Leatherworkers, cabinetmakers and metalworkers need to take a distance from a rule or a workpiece, carry it over, step it along a line and scribe arcs with it. They do this dozens of times a day, often with one hand, and expect the last setting still to be there after lunch.

We want a spring divider for them: two pointed legs that spring apart and are set with the fingers. It needs no scale. It fills the 200 mm place in our range, which the trade measures from pivot to tip. It lives in a dry workshop, is handled with bare hands and gets a drop of oil now and then. Nothing else has to fit it.

We are a small machine shop making hand tools, 3,000 of this one a year. We have no forge or press shop, and the tooling allowance is small.

| Need | Target or limit |
|---|---|
| Size, pivot to tip | 200 mm |
| Distances covered | 0.5 mm or less, up to at least 140 mm |
| Setting | to 0.1 mm with the fingers; stays without a separate lock |
| Inward push on one tip | 1 N must not shift the setting, at any opening |
| Sideways push on one tip | 1 N moves it 0.3 mm at most, at any opening |
| Push on the top while scribing | 20 N, with no lasting change |
| Marking | the points scratch unhardened steel |
| Mass | 140 g at most |
| Cost to make | 18 euros at most |
| Special tooling | 3,000 euros in all |

**Design reasoning**

**What the hand asks for**

At 200 mm from pivot to tip, an opening of 140 mm puts the legs 41° apart. I allow 46.9°, which gives 159 mm. The worst case for strength is the whole 20 N standing on one point with the tool wide open. The worst case for accuracy is small: 1 N sideways on a tip, with a 200 mm lever back to the pivot.

**A pivot without clearance**

The obvious joint is two lapped legs on a riveted pin. With 3 mm of thickness for each leg and only 0.02 mm of running clearance, a tip can wander 0.02 × 200 / 3 = 1.3 mm sideways. That is four times the limit before anything bends.

So I let the legs rock on a loose brass spool instead. Each leg has a 60° vee groove, and the spring that opens the tool also wedges the spool's 5 mm waist between the flanks of both grooves. Wear is taken up by the same force. As the tool opens, each leg turns up to 23.5° under the spring's squeeze. A vee holds best when the thrust lies near its middle, so I lean the groove 8° and the thrust of the spring never strays more than about 16° from it.

Flanges on the spool back the legs up. The legs are milled to 5.75 mm there and the flanges stand 5.80 mm apart. With the scatter of both pieces, 0.05 mm of play keeps nearly every tool running free. It has a price, which I come back to below.

**Legs from one bar**

Forging dies would use up the tooling allowance, so the legs are sawn from drawn C45 bar, 6.5 × 6 mm, and share every cut except those for the screw. The section is settled from both sides. A 5 mm square bar would bend 0.25 mm under 1 N at 200 mm, which leaves too little for the point and the pivot; 6.5 × 6 bends 0.11 mm. An 8 × 6 bar would add 12 g a leg and bring the tool to about 150 g.

The nose is turned to a cone, 4.6 mm at its end, and drilled for the point. Groove and side faces are milled in one set-up, so that they are square to each other. The tails run 13.5 mm past the pivot and are bevelled, so their tips would only meet at 48°. Tumbling and black oxide finish the steel without upsetting the fits. With a drop of oil now and then, the oxide is enough for bare hands in a dry workshop.

**Setting it to a tenth**

A quadrant with a clamp is quick, but the hand must hold a tenth of a millimetre while the clamp is tightened. A screw and nut do it better. I put an M3 × 0.5 screw 68 mm from the pivot. One turn then moves the tips about 1.5 mm, so 0.1 mm is 24° of turn, or 2 mm at the rim of a 10 mm nut. At 40 mm from the pivot a turn would move them 2.5 mm. At 100 mm, reaching 140 mm would take about 140 turns instead of 94.

The thread's lead angle is 3.4°, well below the friction angle of brass on brass, so the nut stays where it is left. The spring keeps one flank loaded, so there is no backlash.

The screw has to swing as the legs open. Its flat eye turns on a bought 1.5 × 6 mm dowel in the anchor leg. At the moving leg it passes through a flared opening, and a collar with a ball nose of 3 mm radius rocks in a cupped seat. The nut bears on the collar with a 90° cone, so it is loaded squarely at any opening. With 20 N on one point wide open, the screw takes 20 × 80 / 60 = 27 N, plus about 4 N from the spring. Its weakest section is beside the eye's hole, 3.2 mm², and sees 10 MPa.

The ball on the screw's end sits 81 mm from the dowel and stops the nut at 46.9°, before the tails meet. With 6 mm more screw the nut could run 4.8 mm past the place where they meet, and there I estimate that 1.6 N at the tips could lever the grooves off the spool. Scribing pushes harder.

**The bow**

For an inward push of 1 N at a tip not to lift the leg off the collar, the spring must still give 200 N·mm about the pivot when wide open. I use a C-shaped band of spring steel, 27.5 mm outside, 1.2 × 12 mm in section and flared to 16 mm at its crown, rolled 19.3° tighter than it sits. I estimate that it leaves 4.2 N on the nut wide open and 7.7 N closed.

Closed is the hard case. 7.7 N × 68 mm over a lever of about 4 mm is 130 N at the spring's ends. With 25 mm to the crown, that makes about 3,250 N·mm on the 3.5 mm³ of section modulus that the handle's hole leaves there, or 930 MPa. That is why the hole is an oval 6.5 mm along the strip and only 1.5 mm across. A round 3.5 mm hole would raise the average to 1,080 MPa before its edge is counted. At the oval's edge I estimate 1,200 MPa, so the strip is laser-cut and rolled soft, then hardened and tempered to 50 HRC on a mandrel.

The flare is there for the hole. A band 12 mm wide throughout would carry 2,900 N·mm at the crown and see 1,430 MPa at the hole's edge, with almost no margin. The flare makes the bow about 23% stiffer. Rolled 19.3° tighter instead of 21.5°, it still gives 4.2 N wide open, and the edge sees 1,430 × 3,250 / 2,900 × 12 / 16 = 1,200 MPa.

The ends rock in 60° notches in the legs. Each end is forked and straddles its leg with 0.2 mm to spare, so it can't slide off sideways, and the fork carries the twist from the handle.

**Handle and points**

The handle is a knurled brass grip, 6 × 15.5 mm. Its neck is hollowed to sit on the bow, and a spigot shaped to the oval keys it and is riveted over. That calls for ductile C260; the leaded C360 of the other turned pieces would split.

The points are O1 wire, 2.7 mm thick, curved 5.5° inward so that they meet. They are bent and pointed soft, then hardened to about 56 HRC and ground. With 20 N on one point wide open, the 0.6 mm section behind the tip sees 6.2 N × 1.1 mm / 0.021 mm³ = 320 MPa in bending. On a sharp end of 0.1 mm, 20 N would be 2,500 MPa, more than O1 bears at 56 HRC, and it would blunt on steel. So the end is 0.2 mm across, which makes 640 MPa, and honing breaks its edge. The worst section is then 0.18 mm behind that end and 0.265 mm thick. It sees 600 MPa in bending and 340 MPa from the push, 940 MPa in all. Turning the points from the leg itself would save a joint, but C45 bar as drawn is too soft to scratch steel for long. They slip 9 mm into their sockets, stand on the floor and are held with retaining compound.

Spool, collar, nut and ball are turned from C360 bar, the nut from rod that is bought knurled. The only bought finished part is the dowel, until the spool gets its spring washer.

**Putting it together**

The handle is riveted to the bow first. The screw's eye goes into the anchor leg and the dowel is pressed through. Then come the greased spool, the moving leg over the screw, and the bow, spread over the tails until it snaps into the notches. Collar, nut and ball follow, the ball locked with adhesive. The points go in last: with the tool closed they are turned until the tips meet, and the compound sets. That trims out small sideways errors of the legs; honing then levels the tips.

**Check against the brief**

- Size: met, 200 mm.
- Distances: met, 0.4 mm between the tips' centres to 159 mm.
- Setting to 0.1 mm: met by calculation, at least 23° of turn. That it stays set in use is to be tested.
- Inward push: met by estimate only for a bow exactly as drawn. The worst place is wide open, 4.2 × 60 / 200 = 1.26 N. If the free bow's ends stand about 0.4 mm too far apart, that falls to 1 N. The gap's tolerance, and how much tighter the bow must be rolled to allow for it, have to be worked out before release. To be tested.
- Sideways push: **missed at wide openings**. Up to about 100 mm the vees stay seated, and leg, point and end play add up to about 0.2 mm. At 138 mm I estimate that 1 N unseats them and the tip moves 1.7 mm before the flanges catch it. Less end play would reduce this, but some spools would then bind. One flange must therefore be a separate ring, held against the legs by a spring washer whose force has to be worked out, since it adds friction. The model that follows lacks this, which holds up its release.
- 20 N while scribing: to be tested. The screw, at 10 MPa, has ample room. The point sees 940 MPa just behind its end, about half of what O1 bears at 56 HRC. The push also adds about 10 N × 6 mm = 60 N·mm to the 3,250 N·mm in the closed bow, or 2%.
- Scratching steel: met on hardness, about 56 HRC against less than 30 for common unhardened steel, to be tested with the 0.2 mm ends.
- Mass: met, 126 g.
- Cost: not costed, so the 18 euros aren't shown; every piece has to be priced before release. The shared leg cuts and bought dowel serve it, but 6.5 × 6 mm is not a common bar size and may have to be drawn to order.
- Tooling: not costed; a priced list has to be set against the 3,000 euros. There are no forging or press dies, only cutters, a drilling jig, a mandrel and small tools for upsetting and riveting.

Other weak spots come from my own choices and stay open. The bow is still the hardest-worked piece, and its 1,200 MPa is an estimate. If it snapped at its hole, pieces could fly at an eye, so its fatigue life has to be worked out, and it has to be tested by closing the tool many times before any are sold. The full range takes 106 turns of a solid nut. Whether one hand can manage large changes has to be tried with users; if it can't, the nut must become a split one that slides. Only the compound keeps the points from turning. Closed, the screw stands out 75 mm beside the leg.

design.py (build123d, millimetres) builds the pieces and their assembly, and ends with product, the parts list, where each made piece names the folder of its shop programs. Its other words: bodies: what moves as one, the first standing still; joins: how the copies of a body hold; joints: a tree, each at 0 in the pose drawn; holds_by: the pair that keeps a setting, or hand, or load; stops: copies that meet at the end of a range; loops: pins that close a linkage; springs: their two ends; order: each copy with the way it comes from, and how far; show: about six seconds of the product at work; stands: false if it is held, hung or bolted down; set: formed after fitting; flexes: a piece that bends as the hinge; yearly: how many are made in a year; spec: the ratings, loads, sizes and flows of such a product; tolerances: datums, sizes and fits that matter, by piece.

FILE: design.py
"""Spring divider, 200 mm from pivot to tip. It lies flat, with the pivot over the origin."""
from math import asin, cos, degrees, radians, sin, sqrt, tan

from build123d import *


REACH = 200                     # pivot to tip
OPEN = 18.4                     # angle between the legs, as drawn
THREAD, PITCH = 3, 0.5          # M3, ISO 261
CHAMFER = 0.3

# Legs: the pivot is their origin, x runs toward the tail and y outward; both have the same outline
LEG_L, LEG_W, LEG_EDGE = 161, 6.5, 0.5
LEG_T = 6                       # thickness of the bar
INNER = 0.6                     # inner face from the pivot
OUTER = INNER + LEG_W
TAIL_L, TAIL_ANGLE, TAIL_R = 13.5, 24, 0.5
TAIL_RELIEF = 0.4               # the bevel falls back toward the pivot, so that its root stays clear
WIDEST = 46.9                   # the ball stops the nut, before the tips of the tails meet at 2 * TAIL_ANGLE
NOSE_Y, NOSE_D, NOSE_L, NOSE_ANGLE = 3, 4.6, 17, 10
SCREW_X, PIN_Y, PIN_D = -68, 2.4, 1.5                   # the pin is a dowel, ISO 2338 m6
PIN_HOLE, PIN_MOUTH = PIN_D - 0.01, PIN_D + 0.2         # reamed for a light press fit, and countersunk
SOCKET_D, SOCKET_L = 2.75, 9                            # the point is bonded in, and bears on the floor
GROOVE_LEAN, GROOVE_R = 8, 2                            # 60 degree vee for the spool, leaning into its thrust
CHEEK_D, CHEEK_T = 9, 5.75                              # both sides are milled to fit the spool's flanges
POCKET_W, POCKET_L, POCKET_DEPTH = 2.2, 5.4, 3.6        # pocket for the screw's eye
WINDOW_W, WINDOW_L, WINDOW_X = 3.2, 4.8, SCREW_X + 0.4  # opening for the screw
FLARE = 22                                              # pocket and opening widen toward the pivot
SEAT_R, SEAT_Y = 3, OUTER + 2                           # cupped seat for the collar

# Points: plain wire from the socket on, an arc that brings the tip to the middle, and a tapered straight
POINT_D, TAPER_D, TAPER_L, TAPER_R = 2.7, 0.6, 16.5, 200
TIP_D, TIP_L, TIP_Y = 0.2, 1.1, 0.2
CURVE_R, CURVE_ANGLE = 120, 5.5
TIP_RUN = (NOSE_Y - TIP_Y - CURVE_R * (1 - cos(radians(CURVE_ANGLE)))) / sin(radians(CURVE_ANGLE))
ROOT_RUN = REACH - LEG_L - CURVE_R * sin(radians(CURVE_ANGLE)) - TIP_RUN * cos(radians(CURVE_ANGLE))
TIP = Pos(LEG_L - REACH, TIP_Y - NOSE_Y) * Rot(0, 0, CURVE_ANGLE)

# Spool: the spring wedges its waist between the flanks of both grooves, and its flanges back the legs up
FLANGE_D = 8.6
FLANGE_T = 1.5
END_PLAY = 0.05                                         # of each leg between the flanges
WAIST_D, WAIST_L = 5, CHEEK_T + END_PLAY
FLANGE_BAND = 0.02                                      # plus or minus, on each inner face; one blade finishes both
SPOOL_L = WAIST_L + 2 * FLANGE_T

# Bow spring: a band that flares toward its crown. Each end is wedged between the flanks of a 60 degree notch, and its two ears straddle the leg.
# It presses on the nut with 7.7 N closed and 4.2 N wide open. Closed, it bears 870 MPa, and 1200 MPa at the edge of its hole.
BOW_D, BOW_T, EAR_L = 27.5, 1.2, 1.5
BOW_W, CROWN_W, FORK_W = 12, 16, LEG_T + 0.2            # strip, its flare at the hole, and the gap between its ears
BOW_FREE = 19.3                                         # degrees that it is rolled tighter than it sits
OVAL_L, OVAL_W = 6.5, 1.5                               # the handle's hole lies along the strip and has no corners
END_X, END_Y, END_R = 4.1, 6.2, 0.3                     # the end's place on the leg, and its tumbled edges
BOW_R = (BOW_D - BOW_T) / 2
END = Vector(END_X, END_Y).rotate(Axis.Z, -OPEN / 2)
BOW_X = END.X + sqrt(BOW_R**2 - END.Y**2)
FORK_ANGLE = 180 - degrees(asin(END.Y / BOW_R) - END_R / BOW_R)
EAR_ANGLE = FORK_ANGLE + degrees(EAR_L / BOW_R)
END_LEAN = asin(END.Y / BOW_R) - radians(OPEN / 2)
NOTCH_X = END_X + (BOW_T / 2 - END_R) * sin(END_LEAN) / sqrt(3)
NOTCH_DEPTH = OUTER - END_Y + (BOW_T / 2 - END_R) * cos(END_LEAN) * sqrt(3) + 2 * END_R

# Handle: its neck is hollowed to a saddle that sits on the spring's crown
HANDLE_D, HANDLE_L, NECK_D, NECK_L, DOME_R = 6, 15.5, 4, 2.5, 4
GRIP_END = HANDLE_L - DOME_R + sqrt(DOME_R**2 - HANDLE_D**2 / 4)
DIAMONDS, DIAMOND_ROWS, KNURL_DEPTH = 15, 16, 0.2
DIAMOND_W, DIAMOND_L, DIAMOND_H, DIAMOND_TAPER = 1.1, 1.3, 0.25, 30
HEAD_D, HEAD_H = 3.8, 0.7                               # riveted over inside the spring
SADDLE_DEPTH = 0.15
SPIGOT_D = 3.5                                          # its flanks follow the oval, which centres and keys it
SPIGOT_PLAY = 0.2                                       # until riveting swells the spigot in its hole

# Screw, collar, nut and ball
EYE_D, EYE_L = 3.4, 6.5                                 # length from the cross pin
EYE_T, EYE_HOLE = 2, 1.6
COLLAR_D, COLLAR_BACK = 5.8, 2.2                        # lengths from the centre of its ball nose
COLLAR_NOSE, COLLAR_BORE = 2.4, 3.1
NUT_D, NUT_T, NUT_CHAMFER, BARREL_D, BARREL_L = 10, 3, 0.5, COLLAR_D, 8.3
NUT_L = BARREL_L + NUT_T
FLUTES, FLUTE_DEPTH = 36, 0.2                           # straight knurl
CONE_D, CONE_L, SEAM = 5, 0.7, 0.1                      # the nut bears on its 90 degree nose, not its shoulder
RELIEF_D, RELIEF_L = 3.2, 4                             # the barrel's mouth is drilled clear of the thread
BALL_D, BALL_FACE = 6.5, 2.7
BALL_TAP, BALL_DRILL = 4.1, 4.9                         # blind thread, locked with adhesive


def leg_bar():
    """What both legs share: the bar with its tail, groove, notch, nose and socket."""
    with BuildSketch() as groove:
        RegularPolygon(WAIST_D / 2, 3, major_radius=False, rotation=90 + GROOVE_LEAN)
        fillet(groove.vertices().sort_by(Axis.Y)[-1], GROOVE_R)
    with BuildPart() as leg:
        with BuildSketch(Plane.YZ.offset(-LEG_L)), Locations((INNER + LEG_W / 2, 0)):
            RectangleRounded(LEG_W, LEG_T, LEG_EDGE)
        extrude(amount=LEG_L + TAIL_L)
        with BuildSketch() as side:
            Polygon((-LEG_L, 0), (0, TAIL_RELIEF), (TAIL_L, TAIL_L * tan(radians(TAIL_ANGLE))),
                    (TAIL_L, OUTER), (-LEG_L, OUTER), align=None)
            fillet(side.vertices().group_by(Axis.X)[-1], TAIL_R)
            add(groove.sketch, mode=Mode.SUBTRACT)
            with Locations((NOTCH_X, OUTER)):
                RegularPolygon(NOTCH_DEPTH, 3, rotation=-90, mode=Mode.SUBTRACT)
        extrude(amount=LEG_T, both=True, mode=Mode.INTERSECT)
        with BuildSketch(Plane.XY.offset(CHEEK_T / 2), Plane.YX.offset(CHEEK_T / 2)):
            Circle(CHEEK_D / 2)
        extrude(amount=LEG_T, mode=Mode.SUBTRACT)
        with BuildSketch(), Locations((-LEG_L, NOSE_Y + NOSE_D / 2)):
            rise = NOSE_L * tan(radians(NOSE_ANGLE))
            Polygon((0, 0), (NOSE_L, rise), (0, rise), align=None)
        revolve(axis=Axis((0, NOSE_Y, 0), (1, 0, 0)), mode=Mode.SUBTRACT)
        with Locations(Plane((-LEG_L, NOSE_Y, 0), z_dir=(-1, 0, 0))):
            Hole(SOCKET_D / 2, SOCKET_L)
    return leg.part


def flared_slot(x, length, width, depth):
    """The room that the screw swings in: a slot at that depth, which widens toward the inner face."""
    with BuildPart() as room:
        for y, extra in (INNER + depth, 0), (INNER, depth * tan(radians(FLARE))):
            with BuildSketch(Plane.XZ.offset(-y)), Locations((x + extra / 2, 0)):
                SlotOverall(length + extra, width)
        loft(ruled=True)
    return room.part


def make_anchor_leg():
    with BuildPart() as leg:
        add(leg_bar())
        add(flared_slot(SCREW_X, POCKET_L, POCKET_W, POCKET_DEPTH), mode=Mode.SUBTRACT)
        with Locations(Plane((SCREW_X, PIN_Y, -LEG_T / 2), z_dir=(0, 0, -1))):
            CounterSinkHole(PIN_HOLE / 2, PIN_MOUTH / 2, counter_sink_angle=90)
    return leg.part


def make_moving_leg():
    with BuildPart() as leg:
        add(leg_bar())
        add(flared_slot(WINDOW_X, WINDOW_L, WINDOW_W, LEG_W), mode=Mode.SUBTRACT)
        with Locations((SCREW_X, SEAT_Y)):
            Sphere(SEAT_R, mode=Mode.SUBTRACT)
    return leg.part


def taper_line():
    """The flank of a point's taper, with the tip at the origin."""
    return RadiusArc((TIP_L, TAPER_D / 2), (TAPER_L, POINT_D / 2), TAPER_R)


def make_point():
    taper = taper_line()
    with BuildPart() as point:
        with BuildLine():
            root = Line((SOCKET_L, 0), (-ROOT_RUN, 0))
            curve = JernArc(root @ 1, root % 1, CURVE_R, CURVE_ANGLE)
            Line(curve @ 1, at(TIP, TAPER_L, 0))
        with BuildSketch(Plane.YZ.offset(SOCKET_L)):
            Circle(POINT_D / 2)
        sweep()
        with BuildSketch(Plane(TIP)):
            with BuildLine():
                add(taper)
                Polyline(taper @ 1, (TAPER_L, 0), (0, 0), (0, TIP_D / 2), taper @ 0)
            make_face()
        revolve(axis=TIP.x_axis)
        chamfer(point.edges().sort_by(Axis.X)[-1], CHAMFER)
    return point.part


def make_spool():
    with BuildPart() as spool:
        Cylinder(FLANGE_D / 2, SPOOL_L)
        chamfer(spool.edges().filter_by(GeomType.CIRCLE), CHAMFER)
        Cylinder(FLANGE_D / 2, WAIST_L, mode=Mode.SUBTRACT)
        Cylinder(WAIST_D / 2, WAIST_L)
    return spool.part


def make_bow_spring():
    with BuildPart() as bow:
        with BuildSketch(Plane.XZ.rotated((0, 0, -EAR_ANGLE))), Locations((BOW_R, 0)):
            Rectangle(BOW_T, CROWN_W)
        revolve(revolution_arc=2 * EAR_ANGLE)
        with BuildSketch(Plane.XZ):
            Polygon((-BOW_D, -BOW_W / 2), (0, -BOW_W / 2), (BOW_D - 2 * BOW_T, BOW_W / 2 - CROWN_W),
                    (BOW_D - 2 * BOW_T, CROWN_W - BOW_W / 2), (0, BOW_W / 2), (-BOW_D, BOW_W / 2), align=None)
        extrude(amount=BOW_D, both=True, mode=Mode.INTERSECT)
        with BuildSketch(Plane.XZ.rotated((0, 0, FORK_ANGLE))), Locations((BOW_R, 0)):
            Rectangle(2 * BOW_T, FORK_W)
        revolve(revolution_arc=360 - 2 * FORK_ANGLE, mode=Mode.SUBTRACT)
        fillet(bow.edges().filter_by(Axis.Z).group_by(SortBy.LENGTH)[0], END_R)
        with BuildSketch(Plane.YZ):
            Ellipse(OVAL_L / 2, OVAL_W / 2)
        extrude(amount=BOW_D, mode=Mode.SUBTRACT)
    return bow.part


def spigot_section(play=0):
    with BuildSketch() as section:
        Circle(SPIGOT_D / 2)
        Ellipse((OVAL_L - play) / 2, (OVAL_W - play) / 2, mode=Mode.INTERSECT)
    return section.sketch


def make_handle(riveted=True):
    """Before riveting, the spigot is thinner and longer, and has no head."""
    plain, crown = spigot_section(SPIGOT_PLAY), Plane.XZ.shift_origin((0, 0, -BOW_D / 2))
    root, row = HANDLE_D / 2 - KNURL_DEPTH, (GRIP_END - NECK_L) / (DIAMOND_ROWS + 1)
    with BuildPart() as rivet:
        with BuildSketch(Plane.XY.offset(-BOW_T - HEAD_H)):
            Circle(HEAD_D / 2)
        extrude(amount=BOW_T)
        fillet(rivet.edges().sort_by(Axis.Z)[0], CHAMFER)
        with Locations(crown):
            Cylinder(BOW_D / 2 - BOW_T, BOW_W, mode=Mode.INTERSECT)
        extrude(spigot_section(), amount=-BOW_T - HEAD_H / 2)
    with BuildPart() as diamond:
        with BuildSketch(Plane.YZ.offset(HANDLE_D / 2 - DIAMOND_H)):
            Polygon((DIAMOND_W / 2, 0), (0, DIAMOND_L / 2), (-DIAMOND_W / 2, 0), (0, -DIAMOND_L / 2), align=None)
        extrude(amount=DIAMOND_H, taper=DIAMOND_TAPER)
    with BuildPart() as handle:
        with BuildSketch(Plane.XZ):
            with BuildLine():
                side = Polyline((0, HANDLE_L), (0, -SADDLE_DEPTH), (NECK_D / 2, -SADDLE_DEPTH), (HANDLE_D / 2, NECK_L),
                                (root, NECK_L), (root, GRIP_END), (HANDLE_D / 2, GRIP_END))
                RadiusArc(side @ 0, side @ 1, DOME_R)
            make_face()
        revolve()
        with Locations(crown):
            Cylinder(BOW_D / 2, BOW_W, mode=Mode.SUBTRACT)
        if riveted:
            add(rivet.part)
        else:
            extrude(plain, amount=-rivet.part.volume / plain.area)
        with Locations([Pos(0, 0, NECK_L + row * (k + 1)) * Rot(0, 0, 180 / DIAMONDS * k) for k in range(DIAMOND_ROWS)]):
            with PolarLocations(0, DIAMONDS):
                add(diamond.part)
    return handle.part


def make_screw():
    with BuildPart() as screw:
        Cylinder(EYE_D / 2, 2 * EYE_L)
        with BuildSketch(Plane.XZ):
            SlotCenterPoint((0, EYE_L), (0, 0), EYE_D)
            Circle(EYE_HOLE / 2, mode=Mode.SUBTRACT)
        extrude(amount=EYE_T / 2, both=True, mode=Mode.INTERSECT)
        with BuildSketch(Plane.XY.offset(EYE_L)):
            Circle(THREAD / 2)
        extrude(amount=SCREW_L - EYE_L)
        chamfer(screw.edges().sort_by(Axis.Z)[-1], CHAMFER)
    return screw.part


def make_collar():
    with BuildPart() as collar:
        with BuildSketch(Plane.XZ):
            SlotCenterPoint((0, COLLAR_BACK), (0, 0), 2 * SEAT_R)
            with Locations((0, -COLLAR_NOSE)):
                Rectangle(COLLAR_D / 2, COLLAR_NOSE + COLLAR_BACK, align=Align.MIN, mode=Mode.INTERSECT)
        revolve()
        with Locations((0, 0, COLLAR_BACK)):
            CounterSinkHole(COLLAR_BORE / 2, CONE_D / 2 - SEAM, counter_sink_angle=90)
    return collar.part


def flute_corners():
    """The crests and roots of the nut's straight knurl."""
    return [Vector(NUT_D / 2 - FLUTE_DEPTH * (k % 2), 0).rotate(Axis.Z, 180 / FLUTES * k) for k in range(2 * FLUTES)]


def make_nut():
    with BuildPart() as nut:
        with BuildSketch(Plane.XZ) as half:
            Polygon((0, -CONE_L), (CONE_D / 2 - CONE_L, -CONE_L), (CONE_D / 2, 0), (BARREL_D / 2, 0),
                    (BARREL_D / 2, BARREL_L), (NUT_D / 2, BARREL_L), (NUT_D / 2, NUT_L), (0, NUT_L), align=None)
            chamfer(half.vertices().group_by(Axis.X)[-1], NUT_CHAMFER)
        revolve()
        with BuildSketch():
            Polygon(*flute_corners(), align=None)
        extrude(amount=NUT_L, both=True, mode=Mode.INTERSECT)
        Hole(THREAD / 2)
        Hole(RELIEF_D / 2, RELIEF_L)
    return nut.part


def make_ball():
    with BuildPart() as ball:
        Sphere(BALL_D / 2)
        split(bisect_by=Plane.XY.offset(-BALL_FACE))
        with Locations(Plane((0, 0, -BALL_FACE), z_dir=(0, 0, -1))):
            Hole(THREAD / 2, BALL_TAP)
            Hole((THREAD - PITCH) / 2, BALL_DRILL)
    return ball.part


def make_cross_pin():
    with BuildPart() as pin:
        Cylinder(PIN_D / 2, LEG_T, align=(Align.CENTER, Align.CENTER, Align.MIN))
        chamfer(pin.edges().filter_by(GeomType.CIRCLE), PIN_D / 10)
    return pin.part


def at(place, *point):
    return tuple((place * Pos(*point)).position)


def m3(male, start, end):
    return [{"male": male, "d": THREAD, "pitch": PITCH, "from": [0, 0, start], "to": [0, 0, end]}]


def span(angle):
    """From the cross pin to the centre of the collar's seat, seen from the moving leg, with the legs at that angle."""
    return Vector(SCREW_X, SEAT_Y) - Vector(SCREW_X, -PIN_Y).rotate(Axis.Z, angle)


UP, DOWN = [0, 0, 1], [0, 0, -1]
PIVOT = Pos(0, 0, CROWN_W / 2)
ANCHOR = PIVOT * Rot(0, 0, OPEN / 2) * Rot(180, 0, 0)
MOVING = PIVOT * Rot(0, 0, -OPEN / 2)
SCREW_WAY = span(OPEN).normalized().rotate(Axis.Z, -OPEN / 2)
SCREW = Plane(at(ANCHOR, SCREW_X, PIN_Y), SCREW_WAY.rotate(Axis.Z, 90), SCREW_WAY).location
SEAT_AT = span(OPEN).length
NUT_AT = SEAT_AT + COLLAR_BACK + SEAM
BALL_AT = span(WIDEST).length + COLLAR_BACK + SEAM + NUT_L + BALL_FACE      # it stops the nut at the widest opening
SCREW_L = BALL_AT + 0.6

# Each range runs from closed, where the points meet, to widest, where the ball stops the nut
OPENS = [-OPEN, WIDEST - OPEN]
BOWS = [angle / 2 for angle in OPENS]
SWINGS = [span(angle).get_signed_angle(span(OPEN)) for angle in (0, WIDEST)]
FEEDS = [span(angle).length - SEAT_AT for angle in (0, WIDEST)]
TURNS = [feed / PITCH * 360 for feed in FEEDS]

if __name__ == "__main__":
    assembly = Compound(children=[
        ANCHOR * make_anchor_leg(),  # Anchor leg-1
        MOVING * make_moving_leg(),  # Moving leg-1
        *[leg * Pos(-LEG_L, NOSE_Y) * make_point() for leg in (ANCHOR, MOVING)],  # Point
        PIVOT * make_spool(),  # Spool-1
        PIVOT * Pos(BOW_X, 0) * make_bow_spring(),  # Bow spring-1
        PIVOT * Plane.YZ.offset(BOW_X + BOW_D / 2).location * make_handle(),  # Handle-1
        ANCHOR * Pos(SCREW_X, PIN_Y, -LEG_T / 2) * make_cross_pin(),  # Cross pin-1
        SCREW * make_screw(),  # Screw-1
        SCREW * Pos(0, 0, SEAT_AT) * make_collar(),  # Collar-1
        SCREW * Pos(0, 0, NUT_AT) * make_nut(),  # Nut-1
        SCREW * Pos(0, 0, BALL_AT) * make_ball(),  # Ball-1
    ])

product = {
    "name": "Spring divider",
    "yearly": 3000,
    "pieces": {
        "Anchor leg": {"folder": "anchor_leg", "material": "steel C45", "finish": "blackened steel"},
        "Moving leg": {"folder": "moving_leg", "material": "steel C45", "finish": "blackened steel"},
        "Point": {"folder": "point", "material": "tool steel O1", "finish": "blackened steel"},
        "Spool": {"folder": "spool", "material": "brass C360", "finish": "brass"},
        # The strip is C100S, bought annealed, and only hardened after rolling
        "Bow spring": {"folder": "bow_spring", "material": "spring steel", "finish": "blackened steel"},
        "Handle": {"folder": "handle", "material": "brass C260", "finish": "brass", "set": True},
        "Cross pin": {"bought": f"ISO2338 {PIN_D}x{LEG_T}"},
        "Screw": {"folder": "screw", "material": "brass C260", "finish": "brass", "threads": m3(True, EYE_L, SCREW_L)},
        "Collar": {"folder": "collar", "material": "brass C360", "finish": "brass"},
        "Nut": {"folder": "nut", "material": "brass C360", "finish": "brass", "threads": m3(False, RELIEF_L, NUT_L)},
        "Ball": {"folder": "ball", "material": "brass C360", "finish": "brass",
                 "threads": m3(False, -BALL_FACE, BALL_TAP - BALL_FACE)},
    },
    "bodies": {
        # The spool is fixed to neither leg: it floats, shut in by both grooves
        "anchor leg": ["Anchor leg-1", "Point-1", "Cross pin-1", "Spool-1"],
        "moving leg": ["Moving leg-1", "Point-2"],
        "bow": ["Bow spring-1", "Handle-1"],
        "collar": ["Collar-1"],
        "screw": ["Screw-1", "Ball-1"],
        "nut": ["Nut-1"],
    },
    "joins": [["Point-1", "Anchor leg-1", "glue"], ["Point-2", "Moving leg-1", "glue"],     # retaining compound
              ["Cross pin-1", "Anchor leg-1", "press"], ["Handle-1", "Bow spring-1", "stake"],
              ["Ball-1", "Screw-1", "glue"],    # thread-locking adhesive
              # Both ends of the spring sit alike, each in its leg's notch, held by preload and free to rock
              ["Bow spring-1", "Anchor leg-1", "snap"]],
    "joints": [
        {"name": "open", "type": "hinge", "on": "anchor leg", "moves": "moving leg",
         "at": PIVOT.position, "axis": DOWN, "range": OPENS},
        # The bow is no free hinge: it bends all along, and by itself stays halfway between the legs
        {"name": "bow", "type": "hinge", "on": "anchor leg", "moves": "bow",
         "at": at(ANCHOR, END_X, END_Y), "axis": DOWN, "range": BOWS, "flexes": "Bow spring-1"},
        # The collar's nose is a ball in a cup, and can also spin there
        {"name": "swing", "type": "hinge", "on": "moving leg", "moves": "collar",
         "at": at(SCREW, 0, 0, SEAT_AT), "axis": UP, "range": SWINGS},
        {"name": "feed", "type": "slide", "on": "collar", "moves": "screw",
         "at": at(SCREW, 0, 0, SEAT_AT), "axis": -SCREW_WAY, "range": FEEDS},
        # The ball stops the nut just before the tails would meet
        {"name": "adjust", "type": "screw", "on": "screw", "moves": "nut", "pitch": PITCH,
         "at": at(SCREW, 0, 0, NUT_AT), "axis": SCREW_WAY, "range": TURNS, "holds_by": ["Nut-1", "Collar-1"]},
    ],
    "loops": [{"between": ["screw", "anchor leg"], "at": SCREW.position, "axis": UP},
              # Only the spring keeps leg, collar and nut in touch: a hand can pinch the legs shut
              {"between": ["collar", "nut"], "at": at(SCREW, 0, 0, NUT_AT), "axis": SCREW_WAY}],
    "stops": [{"joint": "open", "at": OPENS[0], "between": ["Point-2", "Point-1"]},
              {"joint": "adjust", "at": TURNS[1], "between": ["Nut-1", "Ball-1"]}],
    "springs": [{"copy": "Bow spring-1", "from": ["anchor leg", at(ANCHOR, END_X, END_Y)],
                 "to": ["moving leg", at(MOVING, END_X, END_Y)]}],

    "order": [
        {"put": ["Anchor leg-1"]},
        {"put": ["Screw-1"], "from": SCREW_WAY, "travel": 15},
        {"put": ["Cross pin-1"], "from": UP, "travel": 10},
        {"put": ["Spool-1"], "from": [0, 1, 0], "travel": 15},
        {"put": ["Moving leg-1"], "from": SCREW_WAY, "travel": 70},
        {"group": "head", "steps": [{"put": ["Bow spring-1"]}, {"put": ["Handle-1"], "from": [1, 0, 0], "travel": 10}]},
        # The spring is spread over the tails, and its ends snap into the notches
        {"put": ["@head"], "path": [[0.4, 1.6, 0], [20, 0, 0]]},
        {"put": ["Collar-1"], "from": SCREW_WAY, "travel": 60},
        {"put": ["Nut-1"], "from": SCREW_WAY, "travel": 60},
        {"put": ["Ball-1"], "from": SCREW_WAY, "travel": 10},
        # The points slide in by hand. The tool is closed, and they are turned until their tips meet, before the compound sets
        {"put": ["Point-1"], "from": -ANCHOR.x_axis.direction, "travel": 15},
        {"put": ["Point-2"], "from": -MOVING.x_axis.direction, "travel": 15},
    ],
    "show": [{"move": {"adjust": TURNS[0], "bow": BOWS[0]}, "seconds": 1.5},
             {"move": {"adjust": TURNS[1], "bow": BOWS[1]}, "seconds": 3},
             {"move": {"adjust": 0, "bow": 0}, "seconds": 2}],
    "stands": False,
    "tolerances": {"Spool": {"features": [{"at": [0, (WAIST_D + FLANGE_D) / 4, side * WAIST_L / 2], "place": FLANGE_BAND}
                                          for side in (1, -1)]}},
    "spec": {"work": [{"drive": "adjust", "by": "finger", "out": "open", "travel": WIDEST}],
             "loads": [{"on": "Handle-1", "newtons": 20, "way": [-1, 0, 0]}], "grams": 126},
}
